**Kick-off: microarray printer**

Core facilities and contract array makers print thousands of biological samples on glass slides. Pin spotters touch the glass and wear, so these buyers want a floor-standing inkjet microarray printer. Each machine goes straight to a laboratory, where its operators load, clean and refill it themselves.

**What it must do**
- Hold 100 slides (ISO 8037-1, 25 to 26 by 75 to 76 mm, 1 mm thick) and 6 source microplates (ANSI/SLAS, 127.76 x 85.48 mm, wells at 9 mm pitch). Every slide must be printable over its whole length.
- Carry our contracted piezo head: 126 nozzles in a nose of 22 x 8 mm. It prints in flight at 200 mm/s or more, close to the glass but never touching it.
- Repeat spot positions within 20 µm.
- Wash everything that samples wet, without an operator.
- Hold 20 °C and a set humidity around the slides in a room of up to 25 °C.

**Where it goes**
- A bay 2.0 m wide, reached through a door 1.05 m wide and 2.0 m high. Two people roll it in, fully built.
- No more than 400 kg, for the goods lift.
- 230 V, 900 W.
- Aqueous buffers; spills will happen.

**People**
- Slides and plates are loaded without tools.
- Opening a loading door takes the torque off every axis.
- Electronics can be serviced from the front.

**Business**
- 20 machines a year.
- Works cost of 40,000 euros, for a selling price near 140,000. Tooling has to pay back at this volume.

We are a small builder of laboratory machines. We mill, turn, print plastics, assemble and test in house. The usual subcontractors offer castings, mouldings, sheet metal, extrusions, glass, rubber parts, gears, circuit boards and coatings.

**Design reasoning**

## What the slides and the door dictate

A hundred slides need a large field, and the door limits the depth. With the slides' long sides along Y, I compare two grids at 27 mm pitch across and 88 mm from row to row. Y travel is the distance between the outer rows plus one slide length.

| Grid | Field depth | Y travel needed | Depth swept | Verdict |
|---|---|---|---|---|
| 20 x 5 | 430 | 427 | 857 | deeper than the 790 between the posts |
| 25 x 4 | 342 | 339 | 681 | fits |

So there are four trays of 25 slides, each 710 mm long. The six plates stand to their left in a 2 x 3 block, and the head crosses both fields along one line.

The cooler hangs on the left end wall. On the rear panel its 240 mm would bring the depth to about 1,130 mm, too much for the door.

## What moves, and what stays still

| Choice | Alternative | Why it loses |
|---|---|---|
| Fixed bridge, slide table moves in Y | Moving bridge | needs two synchronised drives, one at each end of a long beam |
| 25 mm aluminium deck, 78 kg as a blank | 100 mm granite | 1.49 x 0.78 x 0.1 m x 2,700 kg/m³ = 314 kg, most of the 400 kg |
| Toothed belt for X | Linear motor | magnets along all 1,210 mm of travel; the cost aim decides |
| Toothed belt for X | 16 x 5 ball screw | whirls near 1,500 rpm over 1,310 mm, while 200 mm/s needs 2,400 rpm |
| Source table rises to the head | Head descends to the plates | the head's lower stop could no longer protect the slides |

The last row matters most. At its lower stop the nozzle face is still 0.8 mm above a 1 mm slide. Docking needs the source table 24.5 mm higher, so a 35 mm lift does that work.

The uprights stand at x = -250 and +625 mm, on either side of the slide field. With a carriage of about 3 kg, the beam sags about 1 µm between them (30 N x 875³ / 48EI). It sags about 4 µm at the far left, where needles only have to find wells.

## Twelve samples at a time, without cross-contamination

A detachable manifold carries 12 steel capillaries. Their upper ends lie in one line at 1.5 mm pitch, 16.5 mm long, under the 22 mm nose. Their lower ends form a 3 x 4 grid at 9 mm pitch, so eight dips cover a 96-well plate. A syringe draws the samples backwards through the nozzles, and the manifold is then left behind.

Two cones centre the manifold and vacuum holds it. The area inside the dock ring, less the face seal, is about 910 mm²; at 0.75 bar that gives 68 N. I estimate that the seals push back with 45 N, which needs a test.

Two manifolds let one soak while the other works. Each has its own bath, with a feed, a drain and a weir. A silicone wiper and three rinse jets clean the nozzle face.

## Force on each axis

| Axis | Needed | Available, rated |
|---|---|---|
| X | 4 kg with belt, chain and lines x 1 m/s² plus seal drag, under 30 N | 0.4 N m x 5 x 0.9 x 2π / 0.1 m = 113 N |
| Y1, slides | 20 kg x 1 m/s² = 20 N plus drag | 0.4 N m x 0.9 x 2π / 0.005 m = 452 N |
| Y2, plates | less than Y1 | 452 N |
| Lift | 14 kg with liquids and lines x 9.81 + 45 N = 182 N | 400 N |
| Z | 45 N docking plus under 10 N of weight, at most 55 N | 100 N |

The Y drives have far more force than they need. Sharing one servo, housing and bearing set costs less than two designs. X runs at 600 motor rpm for 200 mm/s, and its drive allows 500 mm/s. An optical scale on the beam, read to 0.5 µm, times the drops, so belt stretch doesn't enter.

Z and the lift use trapezoidal screws of 2 mm lead. The steeper one has a lead angle of 5.2° against a friction angle of 8.5° at µ = 0.15, so neither needs a brake.

Y rails lie against edges routed in one set-up with their seats, which saves shimming. Each Y screw has a matched pair of angular contact bearings at the motor and a floating bearing at the other end.

## Holding glass of two sizes

Slide pockets are 26.2 mm wide. Behind each slide an acetal finger pushes it against the front wall. The finger's ramp opens the pocket's mouth to 76.2 mm, so the longest slide enters freely and is then pressed home. Pressing a slide's rear end tips it up for the fingers. Trays locate on one 6 mm and one 8 mm pin and fit one way only.

## Making 20 a year

| Pieces | Material | Process |
|---|---|---|
| Profiles of stand and frame, tracks, deck beams | aluminium 6063-T6 | profile, sawn and jig-drilled |
| Deck, beam, uprights, tables, slide trays | aluminium 6061-T6 | routed from plate |
| Carriage plates, drive housings | aluminium 6061-T6 | milled |
| Drawer, hood, pump cover | aluminium 5052-H32 | laser and brake |
| Air cabinet | steel DC01 | laser, brake, weld, powder coat |
| Roof, right and rear panels | acrylic | laser |
| Spring combs | acetal | moulded |
| Wash station | acetal | milled |
| Manifold plates, capillaries | stainless steel 304 | laser, mill and drill; bent tube |
| Button pods | ASA | printed |

Castings would need patterns for 20 sets a year, so plate and profile win. The comb is the exception: 20 per machine make 400 a year, with thin fingers and ramps that are slow to mill. It suits a simple two-plate mould.

Guides, screws, motors, drives, pumps, valves, cooler, glass and castors are bought.

## Keeping liquids, cables and hands apart

Drives, supplies and controller sit in a lidded drawer under the deck. The mains inlet hangs below the floor from a sealed gland and two sealed screws. A leak sensor under the wash tubes stops the wash pump. Overflow falls by gravity through a 6 mm bore hose to the waste bottle.

One energy chain of 43 links takes two cables and three tubes to the carriage; they fill 26 of its 30 mm. The wash tubes hang in loops through a deck slot, which gives them slack for Y2 and the lift.

The stop button and both door switches open a safety relay. It removes torque through two channels on all five drives and drops the contactor and the pumps' supply.

## Building it and getting back in

The stand comes first, then the cabinet and floor. Four pillars carry the deck straight onto the legs. The deck arrives with lift, uprights and underside parts fitted. Then come the Y axes, bridge, carriage, drawer and enclosure.

For service, a sliding pane stands 4 mm deep in its lower track and has 7 mm of headroom, so it lifts out. The middle pane first needs two screws undone. The drawer then runs forward.

## Check against the brief

| Target | Verdict |
|---|---|
| 100 slides, 6 plates | met: 4 x 25 and 2 x 3 |
| Contracted head | met at nominal size: its 22 x 8 mm nose fits the mount with 0.05 mm of play; the nose's tolerance has to be checked against that |
| Whole slide printable | met: at the tighter end 1.5 mm of Y travel is left before the limit switch, with a 76 mm slide |
| 200 mm/s | met by the drive, which allows 500 mm/s; drop timing to be tested |
| Never touches the glass | to be tested: at the lower stop the bare head leaves 0.8 mm under the nozzles and 0.55 mm under the dock ring, less what the stop's soft sleeve gives |
| 20 µm repeatability | to be tested with slides left in place. After reloading, a tray can shift 0.1 mm on its pins and a 25 mm slide 1.2 mm sideways; if 20 µm must hold there too, which the buyer has yet to say, the slides need side springs, and the trays springs that push them against their pins both along and across |
| Unattended washing | provided; carry-over to be tested |
| 20 °C and a set humidity in a 25 °C room | to be tested: walls let in 7.1 m² x 5 W/m²K x 5 K = 178 W, and the drives and supplies under the deck add their heat; the total has to be set against the cooler's output at 20 °C, which isn't shown |
| 2.0 m bay | met: about 1,800 mm with cooler and stop button |
| 1.05 x 2.0 m door | met: about 940 mm deep over handles and castor pedals, 1,650 mm high; rolling it in with two people is to be tested |
| 400 kg | met on estimate: 332 kg nominal, up to 356 kg when pieces are added up; to be weighed |
| 230 V, 900 W | to be tested: cooler and air units take 480 W, which leaves 420 W. The two supplies can deliver 480 + 144 = 624 W, so the real load must first be worked out and the drives' currents limited to suit |
| Spills | sealed inlet, lidded drawer and leak sensor provided; to be tested |
| Loading without tools | provided; handling to be tested |
| Cleaning and refilling by operators | bottles stand on an open shelf, the humidifier behind the cabinet door; to be tried with operators |
| Torque off at an open door | provided by the circuit; to be tested |
| Front service | missed: the drawer runs 420 of its 480 mm forward, so its rear end and the lid's rear screws stay under the deck's edge. Before release it needs runners that bring its rear wall out past that edge, and cables that follow, which the model still lacks; changing a servo drive from the front is then to be tested |
| 40,000 euros | not costed; served by the belt, shared Y drives, sawn profiles and a single mould; the parts list must be priced before release |
| Tooling pays back | not shown: the mould's price has to be compared with milling 400 combs a year |

Weak spots that stay open:
- With a manifold docked, its needles hang 34 mm below the nozzles. The Z stop can't protect the slides then, so the controller must. It still needs an interlock that keeps X off the slides while the vacuum sensor reports a manifold.
- One door opens about 430 mm, so a 710 mm tray goes in end first, to be tried with full trays.
- At the right stop the chain's loop passes 5 mm from the panel, which it has to clear at full speed.
- A Y drive at its 1,357 N peak bends the M10 stop stud with 1,357 x 16 / 53 = about 410 MPa, against a yield of 640 MPa. Preload, the thread's notch and its hold in the aluminium are still to be worked out.
- It prints standing on castors. When it rocks on a poor floor, two diagonal ones carry nearly all of it (356 / 2 = 178 kg each). Castors for 150 kg would be 28 kg short, so these are rated 200 kg. The rocking itself needs a test; if it shifts the spots, the stand needs levelling feet.

design.py (build123d, millimetres) builds the pieces and their assembly, and ends with product, the parts list, where each made piece names the folder of its shop programs. Its other words: bodies: what moves as one, the first standing still; joins: how the copies of a body hold; joints: a tree, each at 0 in the pose drawn; stops: copies that meet at the end of a range; couples: gears, screws, belts and cables; cables: drawn only; order: each copy with the way it comes from, and how far; show: about six seconds of the product at work; yearly: how many are made in a year; spec: the ratings, loads, sizes and flows of such a product; drives: what moves each axis; tools: tool points with their payload; unit: two parts of one bought reducer or screw. Part 1 of 7:

FILE: design.py
"""Floor-standing inkjet microarray printer for 100 slides and 6 source plates."""

import math
from functools import cache

from build123d import *


UP, DOWN, LEFT, RIGHT, FRONT, BACK = (0, 0, 1), (0, 0, -1), (-1, 0, 0), (1, 0, 0), (0, -1, 0), (0, 1, 0)
SIDES = (-1, 1)
CUT = Mode.SUBTRACT


def grid(us, vs):
    return [(u, v) for u in us for v in vs]


def both(size, middle=0):
    return [middle - size, middle + size]


def row(count, pitch, middle=0):
    return [middle + (k - (count - 1) / 2) * pitch for k in range(count)]


def at_x(x, points):
    return [(x, y, z) for y, z in points]


def at_y(y, points):
    return [(x, y, z) for x, z in points]


def at_z(z, points):
    return [(x, y, z) for x, y in points]


def shifted(points, u, v):
    return [(a + u, b + v) for a, b in points]


def wider(size, by):
    return size[0] + by, size[1] + by


# Metric threads: pitch, clearance hole, cap head, button head, hexagon key
PITCH = {2.5: 0.45, 3: 0.5, 4: 0.7, 5: 0.8, 6: 1, 8: 1.25, 10: 1.5, 12: 1.75}
CLEAR = {2.5: 2.9, 3: 3.4, 4: 4.5, 5: 5.5, 6: 6.6, 8: 9}
CAP_HEAD = {2.5: 4.5, 3: 5.5, 4: 7, 5: 8.5, 6: 10, 8: 13}
BUTTON_HEAD = {2.5: 4.7, 3: 5.7, 4: 7.6, 5: 9.5, 6: 10.5, 8: 14}
KEY = {2.5: 2, 3: 2.5, 4: 3, 5: 4, 6: 5, 8: 6}
COUNTERBORE = {3: 6, 4: 8, 5: 10, 6: 11, 8: 15}
DRILL_POINT, LEAD_IN = 118, 0.5
EDGE_BREAK, RUN_OUT = 0.4, 10  # the chamfer on cut edges that a hand meets, on pieces too large to tumble, and how far it stops short of an inside corner
SHEET, BEND_R = 1.5, 1.5
BEND = SHEET + BEND_R
HEAVY_SHEET = 4  # of the brackets that hang under the deck
CLINCH_HOLE, STUD_HOLE, STUD_L, TERMINAL_T = 5.4, 4, 15, 1  # for M4 self-clinching nuts and earth studs
PRESS = 0.03  # holes that grip a dowel are reamed this much under
SWITCH_FACE, SWITCH_OFF, OVERTRAVEL = 12, 5, 3  # a proximity switch senses aluminium and steel alike, sideways over 3 mm, stands 1 from its target, and trips this far before the stop
CLIPS, CLIP_W, CLIP_WALL, CLIP_TAB = {"Tube clip": 10, "Hose clip": 12, "Cable clip": 14}, 10, 1, 6  # the eyes of the screw-on P-clips
TUBE, DRAIN_HOSE, DUCT = (4, 2.5, 3.2), (9, 6, 7), (24, 19, 20)  # outside and bore of each hose, and the barb that it is pushed over
TUBE_BARB, DRAIN_BARB = (TUBE, 5, 7, 12, 1.5), (DRAIN_HOSE, 8, 10, 18, 4.5)  # screw-in barbs: hose, thread, hexagon, height and passage

# Slotted aluminium profiles
WALL, WEB, SPINE, HUB_D, CORE_D, CORE_THREAD = 2.2, 2.2, 14, 13, 6.8, 24
SLOT_MOUTH, SLOT_W, SLOT_DEPTH, SLOT_WEB, PROFILE_R = 5.4, 11, 8, 7, 2
CELL, BAR, POST, POST_R = 40, 45, 50, 40

# Enclosure
WIDTH, DEPTH, FRAME_BOTTOM, FRAME_TOP = 1560, 890, 770, 1650
IN_X, IN_Y, IN_Z = WIDTH / 2 - POST, DEPTH / 2 - POST, (FRAME_TOP - FRAME_BOTTOM) / 2 - BAR
AXIS_X, AXIS_Y, AXIS_Z = IN_X + BAR / 2, IN_Y + BAR / 2, IN_Z + BAR / 2
MID_Z = (FRAME_TOP + FRAME_BOTTOM) / 2
SILL_Z = FRAME_BOTTOM + BAR
CORNER_WALL = 6
ARC_CENTRE = POST - BAR / 2 - POST_R
PANEL_T, PANEL_LAP, PANEL_NOTCH = 5, 7.7, 8.5
ACRYLIC_LAP = 7.3  # leaves the acrylic 1.4 to grow in its slots, enough for 20 degrees
PANEL_IN = AXIS_X - PANEL_T / 2
REAR_RETAINERS, SIDE_RETAINERS, RETAINER_INSET, RETAINER_STAGGER, RETAINER_PROUD = row(5, 315), row(3, 300), 5, 12, 2  # finger-tight screws whose tips keep the roof and the panels from rattling in their slots
FLOOR_T, FLOOR_LAP = 3, 8  # the floor lies on all four bottom bars; in front the lower track holds it down
FLOOR_TOP = SILL_Z + FLOOR_T
TRACK_H, TRACK_FLOOR, TRACK_GROOVE, TRACK_MIDDLE, GROOVE_Y = 15, 5, 14, 9, 13.5
LOWER_FLOOR, UPPER_FLOOR = 11, 2  # a pane stands 4 deep below and has 7 of head room, so it lifts out even if it is 2 too tall
TRACK_SCREWS = row(4, 400)
JAMB_L, JAMB_H, JAMB_T = 2 * (IN_Z - TRACK_H) - 1, 10, 2
JAMB_SCREWS = row(3, 300)
GLASS_T, PANE_HALF_H, MIDDLE_PANE_HALF = 6, 383, 242
BUMPER_T, BUMPERS = 3, both(150)
DOOR_INNER, DOOR_OUTER = 220, IN_X - JAMB_T - BUMPER_T
GLIDER_L, GLIDER_W, GLIDER_H, GLIDER_FOOT, GLIDER_PROUD = 14, 13.2, 35, 2, 3  # the inner gliders stand proud of the glass, so that the doors meet on them
PANE_Z = SILL_Z + LOWER_FLOOR + GLIDER_FOOT + PANE_HALF_H
DOOR_GLIDERS, SHOE_X, SHOE_TAB = (DOOR_INNER - GLIDER_PROUD + GLIDER_L / 2, 688), MIDDLE_PANE_HALF + GLIDER_PROUD - GLIDER_L / 2, (14, 3)
SHOE_SCREW = (GLIDER_L + SHOE_TAB[0]) / 2
SHOE_SCREWS = grid(both(SHOE_X + SHOE_SCREW), [GROOVE_Y])
FIN_T = 1.5  # of the clear strip that closes the gap between a door and the middle pane
DOOR_SWITCH_X, DOOR_MAGNET = 655, (23, 14, 8)
DOOR_SWITCHES = grid(both(DOOR_SWITCH_X), [GROOVE_Y])
DOOR_TRAVEL = 2 * (DOOR_INNER - GLIDER_PROUD)
HANDLE_X, HANDLE_HALF = 700, 92.5
POD_Z, POD_W, POD_H, POD_R, POD_FACE, POD_DEPTH, POD_WALL, POD_SCREW = 1437, 54, 82, 22, 54, 20, 4, 34
BUTTON_D, BUTTON_RECESS, BUTTON_SINK = 16, 26, (17, 10.5)
BUTTONS = {-1: both(15), 1: [0]}
POST_ROOM, LEAD_DEPTH, LEAD_EXIT_Z, LEAD_EXIT = -14, 39, 845, (10, 1.25)  # the buttons' leads run down the room in a post's inner corner, and leave it through a bushing behind the jamb

# Stand
LEG, LEG_X, LEG_Y, LEG_BOTTOM = 2 * CELL, 690, 350, 170
LEG_L = SILL_Z - LEG_BOTTOM
LEG_CORES, RAIL_CORES = grid(both(CELL / 2), both(CELL / 2)), grid([0], both(CELL / 2))
STAND_RAIL_Z, SIDE_RAIL_X = 366, LEG_X - CELL / 2
SIDE_RAIL_L, CROSS_RAIL_L = 2 * LEG_Y - LEG, 2 * LEG_X - LEG
FOOT_W, FOOT_T = 76, 12
WHEEL_D, WHEEL_W, CASTOR_TRAIL, CASTOR_STEM = 125, 32, 38, 15
CASTOR_TURN = {(-1, -1): 212, (-1, 1): 92, (1, -1): -48, (1, 1): -52}
SHELF_T, SHELF_X, SHELF_FRONT, SHELF_R = 6, (290, 690), -210, 60
SHELF_SCREWS = grid((312, 478, 610), [0])
BOTTLES, BOTTLE_D, BOTTLE_NECK = grid((390, 566), [-110]), 155, 284

# Air cabinet, climate units and what stands on the floor
CABINET_X, CABINET_Y, CABINET_Z = (-650, 92), (-IN_Y, -CELL / 2), (269, 755)
CABINET_RETURN, RETURN_INSET, CABINET_SILL, CABINET_LIP_X = 12, 20, 18, (-560, 60)
LIP_SCREWS, CABINET_BOLTS, CABINET_SIDE_SCREWS = (-500, 0), (-400, 20), (-260, -100)
CABINET_SCREW_Z = STAND_RAIL_Z + CELL / 2
DOOR_X, DOOR_Y, DOOR_Z, DOOR_SEAM = (-672, 92), (-420, -395.5), (270, 754), 37
PIVOT, PIVOT_D, LUG_T, LUG_TAIL = (-662, -410), 5, 5, (24, 80)
LOCK, LOCK_HANDLE_Z, LOCK_HANDLE_W = (70, 444), (380, 640), 28
LOCK_SCREWS, CAM_SEAT = [(LOCK[0], 400), (LOCK[0], 620)], 28.6
RETURN_DUCT, SUPPLY_DUCT, SUPPLY_DUCT_Z, LINE_HOLE, GROMMET_HOLE = (-580, -260), (-55, 182), 670, (575, -60), 50
DUCT_FLANGE, DUCT_SPIGOT_L, DUCT_PASSAGE, DUCT_SCREWS = (28, 50, 3), 25, 16, grid([0], both(19))
FLOOR_HOLES = [RETURN_DUCT, SUPPLY_DUCT, LINE_HOLE]
AIR_UNITS = {"Air pump": ((-530, -170), (180, 220, 260)), "Dehumidifier": ((-310, -170), (180, 220, 330)), "Humidifier": ((-70, -170), (220, 220, 300))}
AIR_PORTS = grid(both(30), [-40])  # inlet and outlet
VACUUM_PUMP, VACUUM_PUMP_SIZE = (620, 200), (70, 130, 80)
INLET, INLET_SIZE = (612, 290), (50, 50, 115)
GLAND_Y, GLAND_THREAD, GLAND_BORE, SEALING_WASHER = -5, (16, 1.5, 9), 10, (9, 4.3, 0.8)  # the inlet hangs from a sealed gland and two sealed screws, so that no spill runs into it
LEAK_SENSOR, LEAK_SENSOR_SIZE = (-297, 20), (20, 44, 12)  # on the floor, under the wash tubes
NETWORK_SOCKET, SOCKET_D, SOCKET_L = (450, 880), 22, 30  # RJ45 (IEC 60603-7) for the computer that sends the print jobs
COOLER_Y, COOLER_Z, COOLER_SIZE = 170, 1305, (240, 300, 590)
COOLER_SCREWS = grid(both(125, COOLER_Y), both(275, COOLER_Z))
AIR_INLET, AIR_INLET_D, AIR_OUTLET_Z = (COOLER_Y, 1500), 112, row(5, 16, 1290)
GUARD_SCREWS = grid(both(52.5, AIR_INLET[0]), both(52.5, AIR_INLET[1]))
CONTROL_BOX, CONTROL_BOX_AT = (190, 150, 61.5), (-104, -66)
CONTROL_BOX_SCREWS, CONTROLLERS, CONTROLLER_CUT = grid(both(60), [15]), both(44), (71, 29)
BOX_LEAD, LEAD_HOLE = (50, -32), 25
CLIMATE_LEAD = (COOLER_Y + CONTROL_BOX_AT[1] + BOX_LEAD[0], COOLER_Z - COOLER_SIZE[2] / 2 + BOX_LEAD[1])
JUNCTION, JUNCTION_SIZE = (-60, 995), (45, 100, 96)
HUMIDITY_SENSOR = (100, 1400)
EARTH = {"floor": (560, 330), "cabinet": (-420, -40), "control box": (0, 50), "drawer": (240, 300), "panel": (8, 1020), "deck": (600, 320)}  # masked from paint and anodising

# Deck
DECK_Z, DECK_L, DECK_W, DECK_T, DECK_R = 1155, 1490, 780, 25, 5
DECK_BEAM_Y, DECK_SIDE_X, DECK_SIDE_L = DECK_W / 2 - CELL / 2, 720, DECK_W - 2 * CELL
DECK_BEAM_Z = DECK_Z - DECK_T - CELL
PILLAR_X, PILLAR_D, PILLAR_STUD, PILLAR_THREAD = LEG_X + CELL / 2, 30, 15, (8, 18)
PILLAR_HOLE = 10.5
PILLAR_L = DECK_BEAM_Z - CELL - FLOOR_TOP
PILLARS = grid(both(PILLAR_X), both(DECK_BEAM_Y))
DECK_BEAM_SCREWS, DECK_SIDE_SCREWS = (-440, -120, 120, 440), both(240)
DECK_SCREWS = grid(DECK_BEAM_SCREWS, both(DECK_BEAM_Y)) + grid(both(DECK_SIDE_X), DECK_SIDE_SCREWS)
DECK_WINDOWS = [((-150, -170), (90, 170)), ((-150, 230), (130, 190)), ((520, -130), (110, 240)), ((520, 220), (110, 220))]
DECK_POCKETS, DECK_POCKET_DEPTH = [*(((x, -17), (95, 625)) for x in (87, 313)), ((-645, -110), (90, 420)), *(((-475, y), (110, 280)) for y in both(190))], 15
DECK_CABLE_HOLES = [(-600, 315), (-380, 300), (130, 320), (275, 320), (672, 110)]
TUBE_SLOT_W, TUBE_SLOT_Y, HOSE_CLIP = 20, (-252, 186), (-208, 0)  # the wash tubes hang through this slot in loops
RESERVOIR, RESERVOIR_D, RING_SIZE, RING_T, RING_POST_L, RING_POST_D = (703, -318), 62, (76, 100), 25, 54, 12
RING_POSTS = [(-27, 39), (27, 39)]
SYRINGE_PUMP, SYRINGE_PUMP_SIZE, SYRINGE_STROKE = (690, 215), (44, 110, 127), 30
PUMP_COVER, PUMP_COVER_SIZE = (-655, 130), (86, 60, 255)
PUMP_COVER_SCREWS, PUMP_Z, PUMP_SCREWS = grid(both(20), [35]), {"Wash pump": -75, "Waste pump": -190}, grid([0], both(30))
PUMP_PORTS = {name: at_z(-50, grid(both(15), channels)) for name, channels in (("Wash pump", (5, 14, 23)), ("Waste pump", (7, 21)))}  # the outlets of all channels, then their inlets
TIE_HOLES = grid([35], (-125, -230))  # in the pump cover's sides, for cable ties
VALVE_BRACKET, VALVE_BRACKET_SIZE = (632, -130), (124, 40, 190)
VALVE_BRACKET_SCREWS, VALVES, PRESSURE_SWITCHES, LINE_FILTER = grid(both(40), [28]), grid(row(3, 28, 14), [-90]), grid((2, 40), [-165]), [(-49, -165)]
VALVE_PORT = (7, -16, -24)  # pitch of a valve's three ports, and where their ends lie
VALVE_SCREWS = [(x, z + v) for x, z in VALVES + PRESSURE_SWITCHES + LINE_FILTER for v in both(10)]
TRAP, TRAP_D, TRAP_L, TRAP_PORT = (638, 30), 90, 250, 12  # its ports swing 5 clear of the side beam as it is screwed in

# Profile rails: width, height, hole pitch, screw, seat of its head; blocks: length, width, top, underside, hole pattern, screw, thread, length of the steel between the end caps
RAIL_15, RAIL_20 = (15, 10, 40, 3, 5.5), (20, 15.5, 60, 5, 7)
BLOCK_15, BLOCK_20 = (42, 32, 16, 4, (20, 25), 3, 4.5, 26.7), (69, 42, 28, 6, (32, 32), 5, 8, 48)
BLOCK_15_HOLES, BLOCK_20_HOLES = (grid(both(b[4][0] / 2), both(b[4][1] / 2)) for b in (BLOCK_15, BLOCK_20))
RAIL_SEAT, SEAT_PLAY = 2, 2  # each rail is pushed against a reference edge, routed in one set-up with its bare seat and that of its fellow
X_STOP_PIN, Y_STOP_PIN, Z_STOP_PIN = (14, 14, 8, 8), (16, 20, 10, 8), (10, 14, 6, 6)  # diameter, height, thread and its length; a Y drive's peak of 1357 N bends the M10 stud with 400 MPa
X_STOP_D, Y_STOP_D, Z_STOP_D = X_STOP_PIN[0], Y_STOP_PIN[0], Z_STOP_PIN[0]
NEMA_17, NEMA_23, PILOT_17, PILOT_23 = grid(both(15.5), both(15.5)), grid(both(23.57), both(23.57)), 22, 38.1

# Bridge and X axis
BEAM_Z, BEAM_X, BEAM_H, BEAM_T, GROOVE_W, GROOVE_DEPTH = 1384, (-678, 696), 112, 50, 36, 32
BEAM_L, BEAM_MID = BEAM_X[1] - BEAM_X[0], sum(BEAM_X) / 2
X_RAIL_Z, X_RAIL_L, X_RAIL_HOLES, X_STOP = 30, 1310, row(33, RAIL_15[2]), 662
X_STOPS = grid(both(X_STOP), both(X_RAIL_Z))
BEAM_HOLES = grid((-262, -33, 320), both(43))
SCALE_Z, SCALE_L, READ_HEAD_HALF = -51, 1280, 18
UPRIGHT_X, UPRIGHT_T, UPRIGHT_Y, UPRIGHT_FOOT, COLUMN_Y, COLUMN_HEEL = (-250, 625), 25, (-340, 300), 75, (14, 110), 230
UPRIGHT_SCREWS, UPRIGHT_DOWELS, UPRIGHT_WINDOW, UPRIGHT_WINDOW_D, BEAM_SCREW_Z = (-290, -170, 60, 260), (-250, 220), (95, 90), 56, both(42)
DOWEL_SLOT = (6.05, 10, 11)  # the rear dowel of each upright only sets its direction
COVER_T, COVER_Z, COVER_R, COVER_SCREWS = 2, (46.5, 99), 10, grid(row(5, 320, BEAM_MID), [51.5])
TRAY_W, TRAY_H, TRAY_T, TRAY_Y, TRAY_SCREWS = 50, 25, 2, 35, (-630, -320, 678)  # none lies under the chain
TRAY_ENTRIES, TRAY_ENTRY_Z, TRAY_ENTRY_D, TRAY_CLIP = (-229.5, -90), 13.5, 19, (-150, 42)  # the cables and the tubes come in through the tray's rear wall, 29 under the carriage's overhang
CHAIN, CHAIN_ROOM, CHAIN_CORNER, CHAIN_L, CHAIN_CAMBER = (36.5, 15), (30, 10.5), 3, 43 * 20, 16  # width and height of a link, outside and inside; its upper run arches
CHAIN_LANES = {"motor": 24, "harness": 31, "tubes": (47, 42.5, 38)}  # 26 of the chain's 30 are filled
CHAIN_FOOT_X, CHAIN_FOOT_SCREWS = (-5, 35), grid((5, 25), [TRAY_Y])
CHAIN_FLANGE, CHAIN_NECK, CHAIN_FLANGE_SCREWS, CHAIN_WINDOW = (56, 22, 3), 12, grid(both(24), [0]), wider(CHAIN, 0.5)  # the moving end's neck lies inside the carriage
TUBE_CLIPS, CABLE_CLIPS = grid((0, 280, 540), [22]), [(150, 95), (92, 229)]  # on the beam's back and the left upright's side
LIFTER_PLATE, LIFTER_PLATE_SIZE, LIFTER_SCREWS = (-414, 80), (220, 140, 8), grid(both(80), [-50])
PULLEY_D, PULLEY_TEETH, BELT_PITCH, BELT_W, BELT_T, BELT_FRONT = 30.6, 20, 5, 20, 1.5, -5.5  # AT5; the thickness is that of the belt's back
PULLEY_Y, DRIVE_PULLEY_X, IDLER_X = BELT_FRONT + BELT_T + PULLEY_D / 2, -719, 727
BRACKET_T, BRACKET_Y, BRACKET_H, BRACKET_Z, BRACKET_REACH = 10, (-20, 50), 75, -48, {-1: 70, 1: 45}
BRACKET_TOP = BRACKET_Z + BRACKET_H
BRACKET_SCREWS, BELT_WINDOW, TOP_PLATE_SCREWS = [(16, -29), *grid([42], (-29, -5, 19))], (40, 26), (-13, 34)
SHAFT_KEY = (3, 20, 1.8)  # DIN 6885 A 3 x 3: width, length and its depth in the shaft
PULLEY_ENDS = (-26, BELT_W / 2 + 2)  # the drive pulley's hub and upper flange, from the belt's centre line
SHAFT_PLAY, SHAFT_COLLAR, SHAFT_THREAD = 0.01, 3.5, (4, 12)  # the gear motor's shaft is 10 g6, so pulley, sleeve and bearing 6000 slide on by hand
END_WASHER_T, BEARING_FLOAT = 4, 0.5  # a screw in the shaft's end clamps them on its collar with 2 kN; the shaft stops short of the washer, and the outer ring floats clear of its seat's floor
AXLE_D, AXLE_L, AXLE_SLOT = 10, BRACKET_H + BRACKET_T, (18, 10.1)  # two screws draw the idler's axle along its slots to 200 N a strand, at which the rear strand sounds 19 Hz
TENSION_Z = (BRACKET_Z + BRACKET_T / 2, BRACKET_TOP + BRACKET_T / 2)
GEARHEAD_RATIO, GEAR_MOTOR = 5, (50, 38, 12)  # lengths of the planetary stage, the flat motor and its encoder; the motor ends 22 over the raised nut arm

# Carriage, Z slide and head; heights from the beam's centre line
CARRIAGE_X, CARRIAGE_W, PLATE_T = 20, 100, 6
X_TRAVEL = X_STOP - X_STOP_D / 2 - CARRIAGE_W / 2
X_RANGE = both(X_TRAVEL, -CARRIAGE_X)
X_SWITCHES = grid(both(X_TRAVEL - OVERTRAVEL + READ_HEAD_HALF - SWITCH_FACE), [4])  # the read head's metal case trips them
X_BLOCKS = grid(both(CARRIAGE_W / 2 - BLOCK_15[0] / 2), both(X_RAIL_Z))
SADDLE_BACK, SADDLE_Z = -BLOCK_15[2], (-60, 106)
SADDLE_FRONT = SADDLE_BACK - PLATE_T
HEAD_X, HEAD_Y, NOZZLE_Z, Z_RANGE = 22, -33, -127, (-2, 50)  # 0.8 over the slides at its lowest
SLIDE_BACK, SLIDE_T, SLIDE_HALF, SLIDE_LEG, SLIDE_KNEE = -44, 8, 20, 8, -66
SLIDE_TOE, MOUNT_STEP = (-42, 18), 1  # the head mount is squared by a step that bears on the 50 long foot of the Z slide
SLIDE_FRONT, SLIDE_TOP = SLIDE_BACK - SLIDE_T, SADDLE_Z[1] - Z_RANGE[1]
Z_RAIL_L = 160
Z_RAIL_HOLES = row(4, RAIL_15[2], SLIDE_TOP - Z_RAIL_L / 2)
FACE_BACK = SLIDE_FRONT - BLOCK_15[2]
FACE_Z, FACE_NOTCH = (-116, 165), (-6, -62)
FACE_SCREWS = [(v, z + u) for z in both(X_RAIL_Z) for u, v in BLOCK_15_HOLES]
CHEEK_X = CARRIAGE_W / 2 - PLATE_T / 2
FACE_EDGE_SCREWS, CHEEK_SCREWS = grid(both(CHEEK_X), (-50, 80)), grid(both(CHEEK_X), (-53, 90))
HOOD_TOP, HOOD_BACK, HOOD_SLANT, HOOD_SCREW_Y, HOOD_SCREW_Z = 221, 70, 53, 0, 150
CHAIN_HOLE = (TRAY_Y, 203)
MOTOR_PLATE_T, MOTOR_PLATE_SCREWS, LINE_SLOT = 8, (-58, 40), (32, -33)
NUT_BLOCK_Z, NUT_BLOCK_SCREWS, Z_NUT_SCREWS = (14, 30), grid(both(13), [22]), grid(both(8), [HEAD_Y])
Z_STOP, Z_SWITCH = (-18, NUT_BLOCK_Z[0] + Z_RANGE[0] - Z_STOP_D / 2), (-SLIDE_HALF - SWITCH_OFF, NUT_BLOCK_Z[1] + Z_RANGE[1] - OVERTRAVEL - SWITCH_FACE)
MOUNT_X, MOUNT_Y, MOUNT_T, MOUNT_SCREWS, MOUNT_SINK = (-45, 56), (-62, -8), 8, grid((-35, -1), [SLIDE_BACK - SLIDE_T / 2]), 4.2
HEAD_SCREWS, VACUUM_PORT, NOSE, NOSE_R, NOSE_PLAY = grid(both(25, HEAD_X), [HEAD_Y]), (HEAD_X + 6, HEAD_Y - 10.5), (22, 8), 2.6, 0.05
HEAD_PORTS, HEAD_PORT_TOP = both(18.5), 38
VACUUM_ROOM, DOCK_LAND, DOCK_LAND_R = (37, 27, 0.5), (39, 29), 12
DOCK_CORD, DOCK_GROOVE, NOSE_CORD, NOSE_GROOVE = 1.5, (2.2, 1.25), 1, (1.3, 0.8)  # O-rings round the vacuum room and the head's nose, squeezed by 17 and 20%
CLAMP_T, CLAMP_GROOVE, CLAMP_FLANK = 6, (2.6, 1.2), 25  # floor, depth and flank angle for an AT5 tooth (ISO 17396), which is 2.5 at its tip and 3.6 at its root
CLAMP_GROOVES = [x for s in SIDES for x in row(8, BELT_PITCH, 22.5 * s)]  # eight teeth bear 560 N; the tight end pulls 370 N at the drive's peak
CLAMP_L, PAD_SCREWS, READ_HEAD_SCREWS = 86, grid(both(4), both(13.5)), grid(both(12), [-53])
CLAMP_SCREWS = PAD_SCREWS + grid(both(30), both(12))
HEAD_BOARD, HEAD_BOARD_Y, BOARD_T, STANDOFF_L = (80, 64), 30, 1.6, 8
HEAD_BOARD_HOLES = grid(both(35), both(27))
HEAD_PLUGS = {"harness": (0, 5), "home": (-1, -25), "head": (18, -25), "scale": (-18, 25)}
RIBBONS = (-3, 5)  # the middles of ways 1 to 5 and 6 to 8 of the head's plug, at 2 pitch

# Ball screw drive of both Y axes; y from the front of the bearing housing
SCREW_Z, SCREW_D, SCREW_LEAD, JOURNAL_D, BEARING_D, BEARING_W = 25, 16, 5, 10, 26, 8
HOUSING_W, HOUSING_L, HOUSING_WING, WING_T, HOUSING_ROOM, HOUSING_ROOM_W = 60, 76, 45, 8, (24, 66), 44
BEARING_PROUD = 0.2  # of the housing, so that the cap clamps the outer rings
HOUSING_SCREWS, CAP_SCREWS, CAP_W, CAP_T, SLEEVE_D, SLEEVE_BORE, SLEEVE_L = grid(both(38), (12, 64)), grid(both(14), both(14)), 38, 4, 14, JOURNAL_D + 0.2, 9
END_BLOCK, END_BLOCK_SHOULDER, END_BLOCK_SCREWS = (68, 20, 44), 36, grid(both(25), [0])
SEAT_FIT = 0.1  # the housing's belly and the end block's foot drop into seats that are routed with those of the rails
NUT_D, NUT_SCREWS, NUT_HOUSING_T = 28, grid(both(13.4), both(13.4)), 40  # SFU1605
SCREW_SPANS = (550, 375)

# Slide table; heights from the deck
TABLE_X, TABLE_Y, Y1_RANGE, Y1_DRIVE_Y = 200, 70, (-275, 85), 185
Y1_RAIL_X, Y1_RAIL_Y, Y1_RAIL_L, Y1_BLOCK_Y = 196, -20, 640, 80
Y1_RAIL_HOLES = grid(both(Y1_RAIL_X, TABLE_X), row(11, RAIL_20[2], Y1_RAIL_Y))
Y1_STOPS = grid([TABLE_X - 54], [TABLE_Y + y + s * (NUT_HOUSING_T + Y_STOP_D) / 2 for s, y in zip(SIDES, Y1_RANGE)])  # they meet the nut housing, so the guides take no blow
SPACER, SPACER_SCREWS, SPACER_SINK = (100, 230, 32), grid(both(38), both(80)), 13
TABLE_Z, TABLE_SIZE, TABLE_HOLES = BLOCK_20[2] - RAIL_SEAT + SPACER[2], (540, 360, 25), (76, 116)
TABLE_WINDOWS, TABLE_WINDOW = grid(both(72), both(102)), (124, 124)
NUT_HOUSING_X, NUT_HOUSING_NOTCH, NUT_HOUSING_SCREWS, NUT_HOUSING_HOLES = (-61, 51), (28, 10), grid(both(30), both(11)), grid([-42], (-6, 16))
FORK_AT, FORK, FORK_BASE, FORK_GAP, FORK_LOW, FORK_SCREWS = (110, -365), (50, 12, 47), 14, (15, 40), 28, grid((22, 33), [0])
Y1_SWITCHES = grid([TABLE_X + NUT_HOUSING_X[0] + NUT_HOUSING_NOTCH[0] - SWITCH_OFF], [TABLE_Y + y + s * (NUT_HOUSING_T / 2 - OVERTRAVEL - SWITCH_FACE) for s, y in zip(SIDES, Y1_RANGE)])
SLIDE_TRAY, TRAY_ROWS, TRAY_PIN_X, TRAY_REBATE = (710, 78, 16), row(4, 88), 256, (10, 10)
DATUM_PIN, SLOT_PIN, PIN_DEPTH = (6, 12), (8, 14), 10  # two diameters let a tray on one way only, and the datum pin is too short to jam when it tilts
TRAY_Z = TABLE_Z + TABLE_SIZE[2]
SLIDE, SLIDE_PITCH, SLIDE_Y, SLIDE_SEAT, SLIDE_POCKET = (25, 75, 1), 27, -3, 0.8, 26.2  # ISO 8037-1 microscope slide, 25 to 26 by 75 to 76; the smallest is drawn
RIB, FINGER_ROOM = (SLIDE_PITCH - SLIDE_POCKET, 56), (26, 5)  # a slide's rear end overhangs a step; pressed down there, it tips up to be gripped by its edges
SLIDES = row(25, SLIDE_PITCH)
COMB_T, COMB_BAR, COMB_Z, COMB_FINGERS, COMB_GAP = 1.2, (4, 6), 3.2, 5, 0.5  # five combs a tray
FINGER_W, FINGER_BEND = 5, 0.3  # a finger pushes a slide of 75 against the front wall with 0.3 N, and one of 76 with 1.2 N at 14 MPa
FINGER_ARM, FINGER_ARM_Z, FINGER_HEAD_Z, FINGER_BACK = 16, (7.2, 13.2), 12, 1
FINGER_KNEE, FINGER_TOP = (SLIDE_TRAY[2] - SLIDE_SEAT + z for z in (0.4, 1.2))  # the ramp between them opens the pocket to 76.2, and 4 N press the longest slide home
COMBS, COMB_HOLES, COMB_SLOT = row(len(SLIDES) // COMB_FINGERS, COMB_FINGERS * SLIDE_PITCH), grid(both(1.5 * SLIDE_PITCH), [COMB_Z]), (3.4, 2.6)  # the slots set a comb's height
COMB_L, COMB_SCREWS = 2 * (SLIDES[-1] + FINGER_ARM + FINGER_W), [p for x in COMBS for p in shifted(COMB_HOLES, x, 0)]
TRAY_BACK = SLIDE_Y + SLIDE[1] / 2

# Source lift and table; heights from the top of the platform
LIFT_X, LIFT_STROKE, PLATFORM_T, PAD_T = -475, 35, 8, 3
PLATFORM_X, PLATFORM_Y, PLATFORM_WINDOW = (-236, 128), (-280, 222), (130, 380)
LIFT_Z = DECK_Z + PAD_T + PLATFORM_T
RODS, ROD_D, ROD_L, ROD_THREAD = grid(both(82), both(140)), 16, 187, (6, 14)
BUSHING_D, BUSHING_L, BUSHING_DROP, BUSHING_FLANGE, BUSHING_HOLES = 28, 70, 57, 48, grid(both(13.4), both(13.4))  # LMFP16L
LIFT_PADS, LIFT_SWITCH, LIFT_NUT_SCREWS = grid((-200, 95), both(190)), (PLATFORM_X[1] + SWITCH_OFF, 150), grid(both(14), [0])
TIE_PLATE, TIE_PLATE_T, CAGE_POSTS, CAGE_POST_D, CAGE_L, CAGE_PLATE = (190, 306), 6, grid(both(37), both(37)), 14, 56, 92
TIE_Z = -PLATFORM_T - ROD_L
Y2_RANGE, Y2_RAIL_X, Y2_RAIL_L, Y2_BLOCK_Y, Y2_DRIVE = (-135, 135), 110, 470, 70, (-188, 135)
Y2_RAIL_HOLES = grid(both(Y2_RAIL_X), row(12, RAIL_15[2], HEAD_Y))
Y2_REACH, ARM_TOE = Y2_RANGE[1] + Y2_BLOCK_Y + BLOCK_15[7] / 2, (42, 20, 10)  # how far the steel of the outer guide blocks goes, which trips the switches
Y2_STOPS = grid([Y2_DRIVE[0] - 35], both(Y2_RANGE[1] + (ARM_TOE[1] + Y_STOP_D) / 2, HEAD_Y - (NUT_HOUSING_T - ARM_TOE[1]) / 2))  # they meet the nut arm's toe
Y2_SWITCHES = grid([-Y2_RAIL_X - BLOCK_15[1] / 2 - SWITCH_OFF], both(Y2_REACH - OVERTRAVEL - SWITCH_FACE, HEAD_Y))
SOURCE_X, SOURCE_W, SOURCE_T, SOURCE_WINDOW, SOURCE_TONGUE, ARM_SCREWS = (-148, 205), 274, 10, (160, 200), (-161, 20), grid([-152], both(11))
MICROPLATE, WELL_PITCH, WELL_DEPTH = (127.76, 85.48, 14.35), 9, 11  # ANSI/SLAS 1-2004
CARRIER, CARRIER_X, CARRIER_SEAT, CARRIER_PINS = (278, 300, 8), 9, 5, grid(both(100), [-51])  # off the centre line, so that it goes on one way only
PLATE_POCKET, CORNER_RELIEF = (128.4, 86.1), (7, 1.5)  # takes the largest plate with the sharpest corners
PLATES = grid(both(68), row(3, 102))  # 16.5 between the plates' long sides, for a finger
WASH_X, WASH_SIZE, BATHS, BATH, BATH_SEAT = 178, (52, 176, 26), (0, 54), (28, 30, 20), 4.5
SPOUT_OFF, SPOUT_W, SPOUT_DEPTH = 23, 8, 5  # each bath has its own feed, which falls in over a spout, and its own drain in the floor
WEIR_W, WEIR_DEPTH, WELL, WELL_FLOOR = 20, 7, (20, 12), 11  # a bath holds 10.7 ml, and passes any more over its weir into the well between the two, which drains by gravity
WASH_FEEDS, WASH_DRAINS = grid([0], (BATHS[0] - SPOUT_OFF, BATHS[1] + SPOUT_OFF)), grid([0], BATHS)
SEAT_PAD, SEAT_PAD_FREE, SEAT_PADS = (16, 3, 7), 3, [(x, y) for y in BATHS for x in both(18.5)]  # they level a manifold against the head, and give 0.5 at 15 N as the lift docks it
WASH_SCREWS, WIPER_Y, WIPER, WIPER_GRIP = [(-17, -27), (17, 80)], -60, (26, 3, 25), 8
TROUGH, LEDGE_X, LEDGE_Y, LEDGE_Z = (44, 48), -15, (WIPER_Y - 5, WIPER_Y + 10), 22  # the wiper stands on a ledge in a drained trough, over which the head is purged
JETS, JET_D, GALLERY_Y, GALLERY_Z = row(3, 7), 1, WIPER_Y + 6, 17  # 100 ml/min rise 25 from these holes, and rinse the nozzle face and the wiper, whose edge stands 17 over them
RINSE_FEED, GRAVITY_DRAINS = (0, GALLERY_Y), grid([0], (WIPER_Y - 14, sum(BATHS) / 2))  # the drains take 430 ml/min each
TEST_HOLDER, TEST_HOLDER_SCREWS = (31, 78, 24), grid([0], both(24))

# Needle manifold
MANIFOLD, MANIFOLD_R, MANIFOLD_GAP, MANIFOLD_POSTS, CONES = (44, 34, 3), 3, 12, grid(both(18), both(13)), grid(both(15), [0])
SPIGOT_D, MANIFOLD_POST_D, CONE_D, CONE_H, SEAL = 2.5, 5, 4, 5, (21, 4.5, 1.2)
SEAL_R, SEAL_CELL, SEAL_RELIEF, BOND_PLAY = 1.6, (0.9, 2.4), (16, 8), 0.04
SEAL_SEAT = (SEAL[0] + 0.05, SEAL[1] + 0.05, 0.95)  # its ends place the seal, which is squeezed by 20%, bulges into the relief between them and pushes 20 N
NEEDLE_D, NEEDLE_BORE, NEEDLE_DROP, NEEDLE_R, NEEDLE_KNEES, CELL_PITCH = 0.6, 0.3, 16, 1.8, (12.8, 5.2), 1.5
NEEDLES = [(((cell + 0.5) * CELL_PITCH, 0), (column * WELL_PITCH, line * WELL_PITCH))  # half of a grid of 3 x 4, which takes a plate of 12 x 8 in eight dips
           for cell, (column, line) in enumerate([(0, 0.5), (0, -1.5), (1, 1.5), (1, -1.5), (1, 0.5), (1, -0.5)])]

# Electronics drawer; from the middle of its lower front edge
DRAWER_AT, DRAWER, DRAWER_FRONT_H, LID_FLANGE = (187, -365, 838), (604, 480, 188), 165, 20
LAMP, LATCHES, LID_SCREWS = (225, 115), grid((-194, 160), [157]), grid(both(200), [176])
LATCH_HOOK = (10, 3, 18)  # width, height and place of the hook that holds the lid's front down
RUNNER, RUNNER_Z, RUNNER_SCREWS = (19, 420, 45), 147, row(3, 160, 240)
HANGER, HANGER_Y, HANGER_SCREWS = (30, 40, 168), (65, 415), both(10)
HANGER_HEAD, HANGER_WEB, HANGER_RIB, HANGER_SLOPE, WEB_SCREWS = 40, 8, 12, 50, grid(both(13), both(10))
HANGER_X = DRAWER[0] / 2 + RUNNER[0] + HANGER[0] / 2
HANGERS = shifted(grid(both(HANGER_X), HANGER_Y), *DRAWER_AT[:2])
FAN, FAN_SCREWS, DRAWER_CABLE_HOLES = (235, 80), grid(both(35.75), both(35.75)), [(-60, 130), (60, 130)]
DRAWER_VENTS = grid(row(8, 16, -200), [95])
FAN_SLOTS = [(4.5, 74), (13.5, 68), (22.5, 58), (31.5, 38)]  # too narrow for a finger
MODULES = {
    "Drive supply": ([(-180, 395)], (215, 115, 50)), "Logic supply": ([(-190, 260)], (160, 97, 30)), "Motion controller": ([(-190, 120)], (160, 100, 36)),
    "Servo drive": (grid(row(3, 50, 20), [370]), (34, 118, 76)), "Stepper drive": (grid(row(2, 50, -5), [210]), (26, 86, 56)),
    "Fuse block": ([(138, 370)], (40, 90, 50)), "Safety relay": ([(170, 370)], (22.5, 99, 114)), "Contactor": ([(204, 370)], (45, 80, 85))}
POLES = 10  # coded plugs on top of each module
SUPPLY_HOLES = {"Drive supply": (4, grid(both(75), both(25))), "Logic supply": (3, grid(both(39), [0]))}  # thread and pattern in the bottoms of the two cased supplies
EARED, EAR_L, EAR_T = ("Motion controller", "Servo drive", "Stepper drive"), 12, 2  # screwed down by their ears into clinch nuts
ON_RAIL, DIN_RAIL, RAIL_GRIP = ("Fuse block", "Safety relay", "Contactor"), (35, 27, 7.5, 1), 5  # top-hat rail TH35-7.5 (EN 60715): width, hat, height, thickness; a module's foot reaches this far down over it
DIN_RAIL_AT, DIN_RAIL_L, DIN_RAIL_SCREWS, END_STOPS, END_STOP = (172.5, 370), 155, grid(both(70.5), [0]), grid((113.5, 231), [370]), (8, 44, 34)
VALVE_BOARD, VALVE_BOARD_AT, VALVE_BOARD_HOLES = (130, 90), (180, 190), grid(both(60), both(40))
VALVE_OUTLETS, VALVE_PLUGS = grid(row(6, 14), [35]), {"supply": (-47, -37), "control": (0, -37)}


# ---------------------------------------------------------------- features


def aimed(points, way):
    """A place at each point whose -z runs along way."""
    return [Plane(p, z_dir=-Vector(way)).location for p in points]


def across_x(x):
    return Plane.YZ.offset(x)


def across_y(y):
    """Sketch in x and z; extrudes toward the front."""
    return Plane.XZ.offset(-y)


def level(z):
    return Plane.XY.offset(z)


def block(xs, ys, zs, mode=Mode.ADD):
    with Locations((sum(xs) / 2, sum(ys) / 2, sum(zs) / 2)):
        Box(abs(xs[1] - xs[0]), abs(ys[1] - ys[0]), abs(zs[1] - zs[0]), mode=mode)


def rods(points, way, d, length, mode=Mode.ADD):
    with Locations(*aimed(points, way)):
        Cylinder(d / 2, length, align=(Align.CENTER, Align.CENTER, Align.MAX), mode=mode)


def holes(points, way, d, depth):
    rods(points, way, d, depth, CUT)


def pads(plane, centres, size, radius, amount, mode=Mode.ADD):
    """Rectangles with round corners, extruded from a plane."""
    with BuildSketch(plane) as sketch:
        with Locations(*centres):
            if not radius:
                Rectangle(*size[:2])
            elif radius < min(size[:2]) / 2:
                RectangleRounded(*size[:2], radius)
            else:
                SlotOverall(max(size[:2]), min(size[:2]), rotation=90 * (size[1] > size[0]))
    extrude(sketch.sketch, amount, dir=plane.z_dir, mode=mode)


def plate(plane, us, vs, radius, amount, mode=Mode.ADD):
    pads(plane, [(sum(us) / 2, sum(vs) / 2)], (us[1] - us[0], vs[1] - vs[0]), radius, amount, mode)


def prism(plane, corners, amount, mode=Mode.ADD):
    """An outline of corners (u, v) or (u, v, radius), extruded from a plane."""
    with BuildSketch(plane) as sketch:
        with BuildLine():
            Polyline(*[c[:2] for c in corners], close=True)
        make_face()
        for u, v, radius in (c for c in corners if len(c) == 3):
            fillet(sketch.vertices().sort_by_distance((u, v, 0))[0], radius)
    extrude(sketch.sketch, amount, dir=plane.z_dir, mode=mode)


@cache
def turned(*profile):
    """The solid of a profile (radius, z) about z."""
    with BuildPart() as part:
        with BuildSketch(Plane.XZ):
            with BuildLine():
                Polyline(*profile, close=True)
            make_face()
        revolve(axis=Axis.Z)
    return part.part


def revolved(points, way, profile, mode=Mode.ADD):
    with Locations(*aimed(points, way)):
        add(turned(*profile), mode=mode)


def barbs(points, way, hose, length):
    """Stems for a hose, each with one barb."""
    _, bore, barb = hose
    stem, tip = bore / 2 + 0.05, bore / 2 - 0.15
    revolved(points, way, [(0, 0), (stem, 0), (stem, -length / 2), (barb / 2, -length / 2), (tip, -length), (0, -length)])


def tap_drill(m):
    return round(m - PITCH[m] + 0.001, 1 if m > 2.5 else 2)


def tapped(points, way, m, depth):
    """Blind threads, with the drill's run-out and point."""
    r, end = tap_drill(m) / 2, depth + 2 * PITCH[m]
    revolved(points, way, [(0, 0), (m / 2, 0), (m / 2, -depth), (r, -depth), (r, -end), (0, -end - r / math.tan(math.radians(DRILL_POINT / 2)))], CUT)


def reamed(points, way, d, depth):
    """Blind holes, with the drill's point."""
    revolved(points, way, [(0, 0), (d / 2, 0), (d / 2, -depth), (0, -depth - d / 2 / math.tan(math.radians(DRILL_POINT / 2)))], CUT)


def bored(point, way, d, depth):
    """A bore for a bearing or a pilot, with its lead-in."""
    revolved([point], way, [(0, 0), (d / 2 + LEAD_IN, 0), (d / 2, -LEAD_IN), (d / 2, -depth), (0, -depth)], CUT)


def counterbored(points, way, m, depth, sunk):
    holes(points, way, CLEAR[m], depth)
    holes(points, way, COUNTERBORE[m], sunk)


def countersunk(points, way, m, depth):
    head, r = 1.12 * m + 0.05, CLEAR[m] / 2
    revolved(points, way, [(0, 0), (head, 0), (r, r - head), (r, -depth), (0, -depth)], CUT)


def broken(edges):
    """Chamfers straight edges, each listed as its two ends and the ways that its two faces look."""
    for start, end, way, _ in edges:
        along = Vector(end) - Vector(start)
        prism(Plane(start, x_dir=way, z_dir=along), [(-EDGE_BREAK, 0), (0, -EDGE_BREAK), (EDGE_BREAK, 0), (0, EDGE_BREAK)], along.length, CUT)


def flange(at, out, up, width, leg, angle=90, t=SHEET):
    """A bend of one thickness' radius, and its leg. at: the middle of the edge where the bend starts, on the face that becomes the outside."""
    turn, outer, inner = math.radians(angle), 2 * t, t
    on = lambda r, a: (r * math.sin(a), outer - r * math.cos(a))
    tip = lambda r: (on(r, turn)[0] + leg * math.cos(turn), on(r, turn)[1] + leg * math.sin(turn))
    with BuildSketch(Plane(at, x_dir=out, z_dir=Vector(out).cross(Vector(up)))) as section:
        with BuildLine():
            for r in (outer, inner):
                ThreePointArc(on(r, 0), on(r, turn / 2), on(r, turn))
            Polyline(on(outer, turn), tip(outer), tip(inner), on(inner, turn))
            Line(on(outer, 0), on(inner, 0))
        make_face()
    extrude(section.sketch, width / 2, both=True)


def profile(outline, room, cell, cores, slots, spines=()):
    """A slotted section: a tube with a screw port in each cell, tied by webs. Spines carry the bolts that cross it. Both are listed as (core, the way it faces in degrees)."""
    strip = lambda facing, start, end, width: [Pos(core) * Rot(0, 0, angle) * Pos((start + end) / 2, 0) * Face.make_rect(end - start, width) for core, angle in facing]
    ribs = strip(slots, cell / 2 - SLOT_DEPTH - WALL, cell / 2, SLOT_W + 2 * WALL) + strip(slots, 0, cell / 2, SLOT_WEB) + strip(spines, 0, cell / 2, SPINE)
    grooves = strip(slots, cell / 2 - SLOT_DEPTH, cell / 2 - WALL, SLOT_W), strip(slots, cell / 2 - SLOT_DEPTH, cell / 2, SLOT_MOUTH)
    with BuildSketch() as section:
        add(outline)
        add(room, mode=CUT)
        with Locations(*cores):
            Circle(HUB_D / 2)
            Rectangle(cell + 10, WEB)
            Rectangle(WEB, cell + 10)
        add(ribs)
        add(outline, mode=Mode.INTERSECT)
        for groove in grooves:
            add(groove, mode=CUT)
        with Locations(*cores):
            Circle(CORE_D / 2, mode=CUT)
    return section.sketch


def box_profile(w, h, cell, cores, slots, spines):
    return profile(RectangleRounded(w, h, PROFILE_R), RectangleRounded(w - 2 * WALL, h - 2 * WALL, 1), cell, cores, slots, spines)


def quarter_round(inset=0):
    with BuildSketch() as outline:
        with Locations(((POST - BAR) / 2,) * 2):
            Rectangle(POST - 2 * inset, POST - 2 * inset)
        fillet(outline.vertices().sort_by(Axis((0, 0, 0), (1, 1, 0)))[-1], POST_R - inset)
    return outline.sketch


BAR_SECTION = box_profile(BAR, BAR, BAR, [(0, 0)], [((0, 0), 0), ((0, 0), 90)], [((0, 0), 0), ((0, 0), 180)])
RAIL_SECTION = box_profile(CELL, 2 * CELL, CELL, RAIL_CORES, [(RAIL_CORES[0], -90), (RAIL_CORES[1], 90), *((c, 0) for c in RAIL_CORES)], grid(RAIL_CORES, (0, 180)))
LEG_SECTION = box_profile(LEG, LEG, CELL, LEG_CORES, [(c, 90) for c in LEG_CORES if c[1] > 0], grid(LEG_CORES, (90, 270)) + [(c, 180 * (c[0] < 0)) for c in LEG_CORES])
POST_SECTION = profile(quarter_round(), quarter_round(WALL), BAR, [(0, 0)], [((0, 0), 180), ((0, 0), 270)], [((0, 0), 45)])
CORNER_OUTLINE = quarter_round()


def drilled(features):
    """Holes in profiles: (points, way, diameter, depth, tapped or not)."""
    for points, way, d, depth, _ in features:
        holes(points, way, d, depth)


def end_threads(cores, length):
    return [(at_x(s * length / 2, cores), (-s, 0, 0), 8, CORE_THREAD, True) for s in SIDES]


def slot_threads(points, way, cell=CELL):
    """M5 through the floor of a slot into the screw port."""
    return [(points, way, 5, cell / 2, True)]

def bar(section, length, features):
    with BuildPart() as part:
        extrude(Plane.YZ * section, length / 2, both=True)
        drilled(features)
    return part.part


# ---------------------------------------------------------------- stand


def leg_holes(hand):
    ends = [(at_z(0, LEG_CORES), UP, 8, CORE_THREAD, True), (at_z(LEG_L, [(hand * CELL / 2, -CELL / 2)]), DOWN, 8, PILLAR_STUD + 2, True)]
    return ends + [(at_y(-CELL, grid([-hand * CELL / 2], both(CELL / 2, STAND_RAIL_Z - LEG_BOTTOM))), BACK, CLEAR[8], LEG, False),
                   (at_x(hand * CELL, grid(both(CELL / 2), [LEG_L - BAR / 2])), (-hand, 0, 0), 8, 31, True)]


def make_leg(hand):
    with BuildPart() as part:
        pads(level(0), [(0, 0)], (LEG, LEG), PROFILE_R, LEG_L)
        chamfer(part.faces().filter_by(Plane.XY).edges(), EDGE_BREAK)
        extrude(LEG_SECTION, LEG_L, mode=Mode.INTERSECT)
        drilled(leg_holes(hand))
    return part.part


SIDE_RAIL_HOLES = (end_threads(RAIL_CORES, SIDE_RAIL_L) + [(at_y(-CELL / 2, RAIL_CORES), BACK, CLEAR[8], CELL, False)]
                   + slot_threads(at_y(CELL / 2, grid([-y for y in CABINET_SIDE_SCREWS], [CELL / 2])), FRONT))
CROSS_RAIL_HOLES = (end_threads(RAIL_CORES, CROSS_RAIL_L) + [(at_y(-CELL / 2, grid(CABINET_BOLTS, [CELL / 2])), BACK, 6, CELL / 2, True)]
                    + slot_threads(at_z(CELL, SHELF_SCREWS), DOWN) + slot_threads(at_z(-CELL, SHELF_SCREWS), UP))


def make_side_rail():
    return bar(RAIL_SECTION, SIDE_RAIL_L, SIDE_RAIL_HOLES)


def make_cross_rail():
    return bar(RAIL_SECTION, CROSS_RAIL_L, CROSS_RAIL_HOLES)


def make_foot_plate():
    with BuildPart() as part:
        pads(level(0), [(0, 0)], (FOOT_W, FOOT_W), 4, FOOT_T)
        countersunk(at_z(0, LEG_CORES), UP, 8, FOOT_T)
        holes([(0, 0, 0)], UP, 12, FOOT_T)
    return part.part


def make_shelf(ring=False):
    """The bottles stand on the shelf and pass through the ring above it."""
    with BuildPart() as part:
        prism(level(0), [(SHELF_X[0], CELL / 2, 4), (SHELF_X[0], SHELF_FRONT, SHELF_R), (SHELF_X[1], SHELF_FRONT, 4), (SHELF_X[1], CELL / 2, 4)], SHELF_T)
        if ring:
            holes(at_z(0, BOTTLES), UP, BOTTLE_D + 2, SHELF_T)
        chamfer(part.faces().filter_by(Plane.XY).edges(), EDGE_BREAK)
        holes(at_z(0, SHELF_SCREWS), UP, CLEAR[5], SHELF_T)
    return part.part


# ---------------------------------------------------------------- air cabinet


def mounting(centre, size):
    """The two screws under a boxed unit, on its long centre line."""
    reach = max(size[:2]) / 2 - 12
    return shifted([(s * reach, 0) if size[0] >= size[1] else (0, s * reach) for s in SIDES], *centre)


AIR_UNIT_SCREWS = [p for centre, size in AIR_UNITS.values() for p in mounting(centre, size)]


def cabinet_edges():
    """The shell's cut edges that a hand meets: round its top and back, and round the door's opening."""
    (x0, x1), (y0, y1), (z0, z1) = CABINET_X, CABINET_Y, CABINET_Z
    front, sill, jamb = y0 + BEND, z0 + CABINET_SILL, x1 - CABINET_RETURN
    edges = [((x0 + BEND, y1, z0), (x1 - BEND, y1, z0), BACK, DOWN)]
    for x, out in ((x0, LEFT), (x1, RIGHT)):
        edges += [((x, front, z1), (x, y1, z1), out, UP), ((x, y1, z0 + BEND), (x, y1, z1), out, BACK)]
    for x, out in ((x0, LEFT), (x0 + SHEET, RIGHT)):
        edges += [((x, front, sill + RUN_OUT), (x, front, z1), out, FRONT)]
    for y, out in ((y0, FRONT), (y0 + SHEET, BACK)):
        edges += [((x0 + RUN_OUT, y, sill), (jamb - RUN_OUT, y, sill), out, UP), ((jamb, y, sill + RUN_OUT), (jamb, y, z1 - RETURN_INSET), out, LEFT)]
    return edges


def make_cabinet_shell(as_bent=False):
    (x0, x1), (y0, y1), (z0, z1) = CABINET_X, CABINET_Y, CABINET_Z
    front = y0 + BEND
    with BuildPart() as part:
        block((x0 + BEND, x1 - BEND), (front, y1), (z0, z0 + SHEET))
        for x, out in ((x0 + BEND, LEFT), (x1 - BEND, RIGHT)):
            flange((x, (front + y1) / 2, z0), out, UP, y1 - front, z1 - z0 - BEND)
        flange((x1, front, (z0 + z1) / 2), FRONT, LEFT, z1 - z0 - 2 * RETURN_INSET, CABINET_RETURN - BEND)
        flange(((x0 + x1) / 2, front, z0), FRONT, UP, x1 - x0 - 2 * BEND, CABINET_SILL - BEND)
        holes(at_z(z0, AIR_UNIT_SCREWS), UP, CLEAR[4], SHEET)
        holes(at_z(z0, [EARTH["cabinet"]]), UP, STUD_HOLE, SHEET)
        holes(at_x(x0, grid(CABINET_SIDE_SCREWS, [CABINET_SCREW_Z])), RIGHT, CLEAR[5], SHEET)
        if not as_bent:
            broken(cabinet_edges())
    return part.part


def make_cabinet_top():
    """Top, back and the lip that hangs the cabinet from the front bar."""
    (x0, x1), (y0, y1), (z0, z1) = CABINET_X, CABINET_Y, CABINET_Z
    with BuildPart() as part:
        block((x0 + SHEET, x1 - SHEET), (y0 + BEND, y1 - BEND), (z1 - SHEET, z1))
        flange(((x0 + x1) / 2, y1 - BEND, z1), BACK, DOWN, x1 - x0 - 2 * SHEET, z1 - z0 - BEND - SHEET)
        flange((sum(CABINET_LIP_X) / 2, y0 + BEND, z1 - SHEET), FRONT, UP, CABINET_LIP_X[1] - CABINET_LIP_X[0], SILL_Z - z1 - BEND_R)
        for x, s in ((x0 + SHEET, 1), (x1 - SHEET, -1)):
            prism(across_y(y1), [(x, z0 + SHEET), (x + s * BEND_R, z0 + SHEET), (x, z0 + BEND)], SHEET, CUT)
        holes(at_z(z1, [RETURN_DUCT]), DOWN, GROMMET_HOLE, SHEET)
        holes([(SUPPLY_DUCT[0], y1, SUPPLY_DUCT_Z)], FRONT, GROMMET_HOLE, SHEET)
        holes(at_y(y0, grid(LIP_SCREWS, [SILL_Z - BAR / 2])), BACK, CLEAR[5] + 0.5, SHEET)
        holes(at_y(y1, grid(CABINET_BOLTS, [CABINET_SCREW_Z])), FRONT, CLEAR[6] + 0.4, SHEET)
    return part.part


def lock_holes(y):
    holes(at_y(y, LOCK_SCREWS), BACK, CLEAR[4], SHEET)
    holes(at_y(y, [LOCK]), BACK, 13, SHEET)
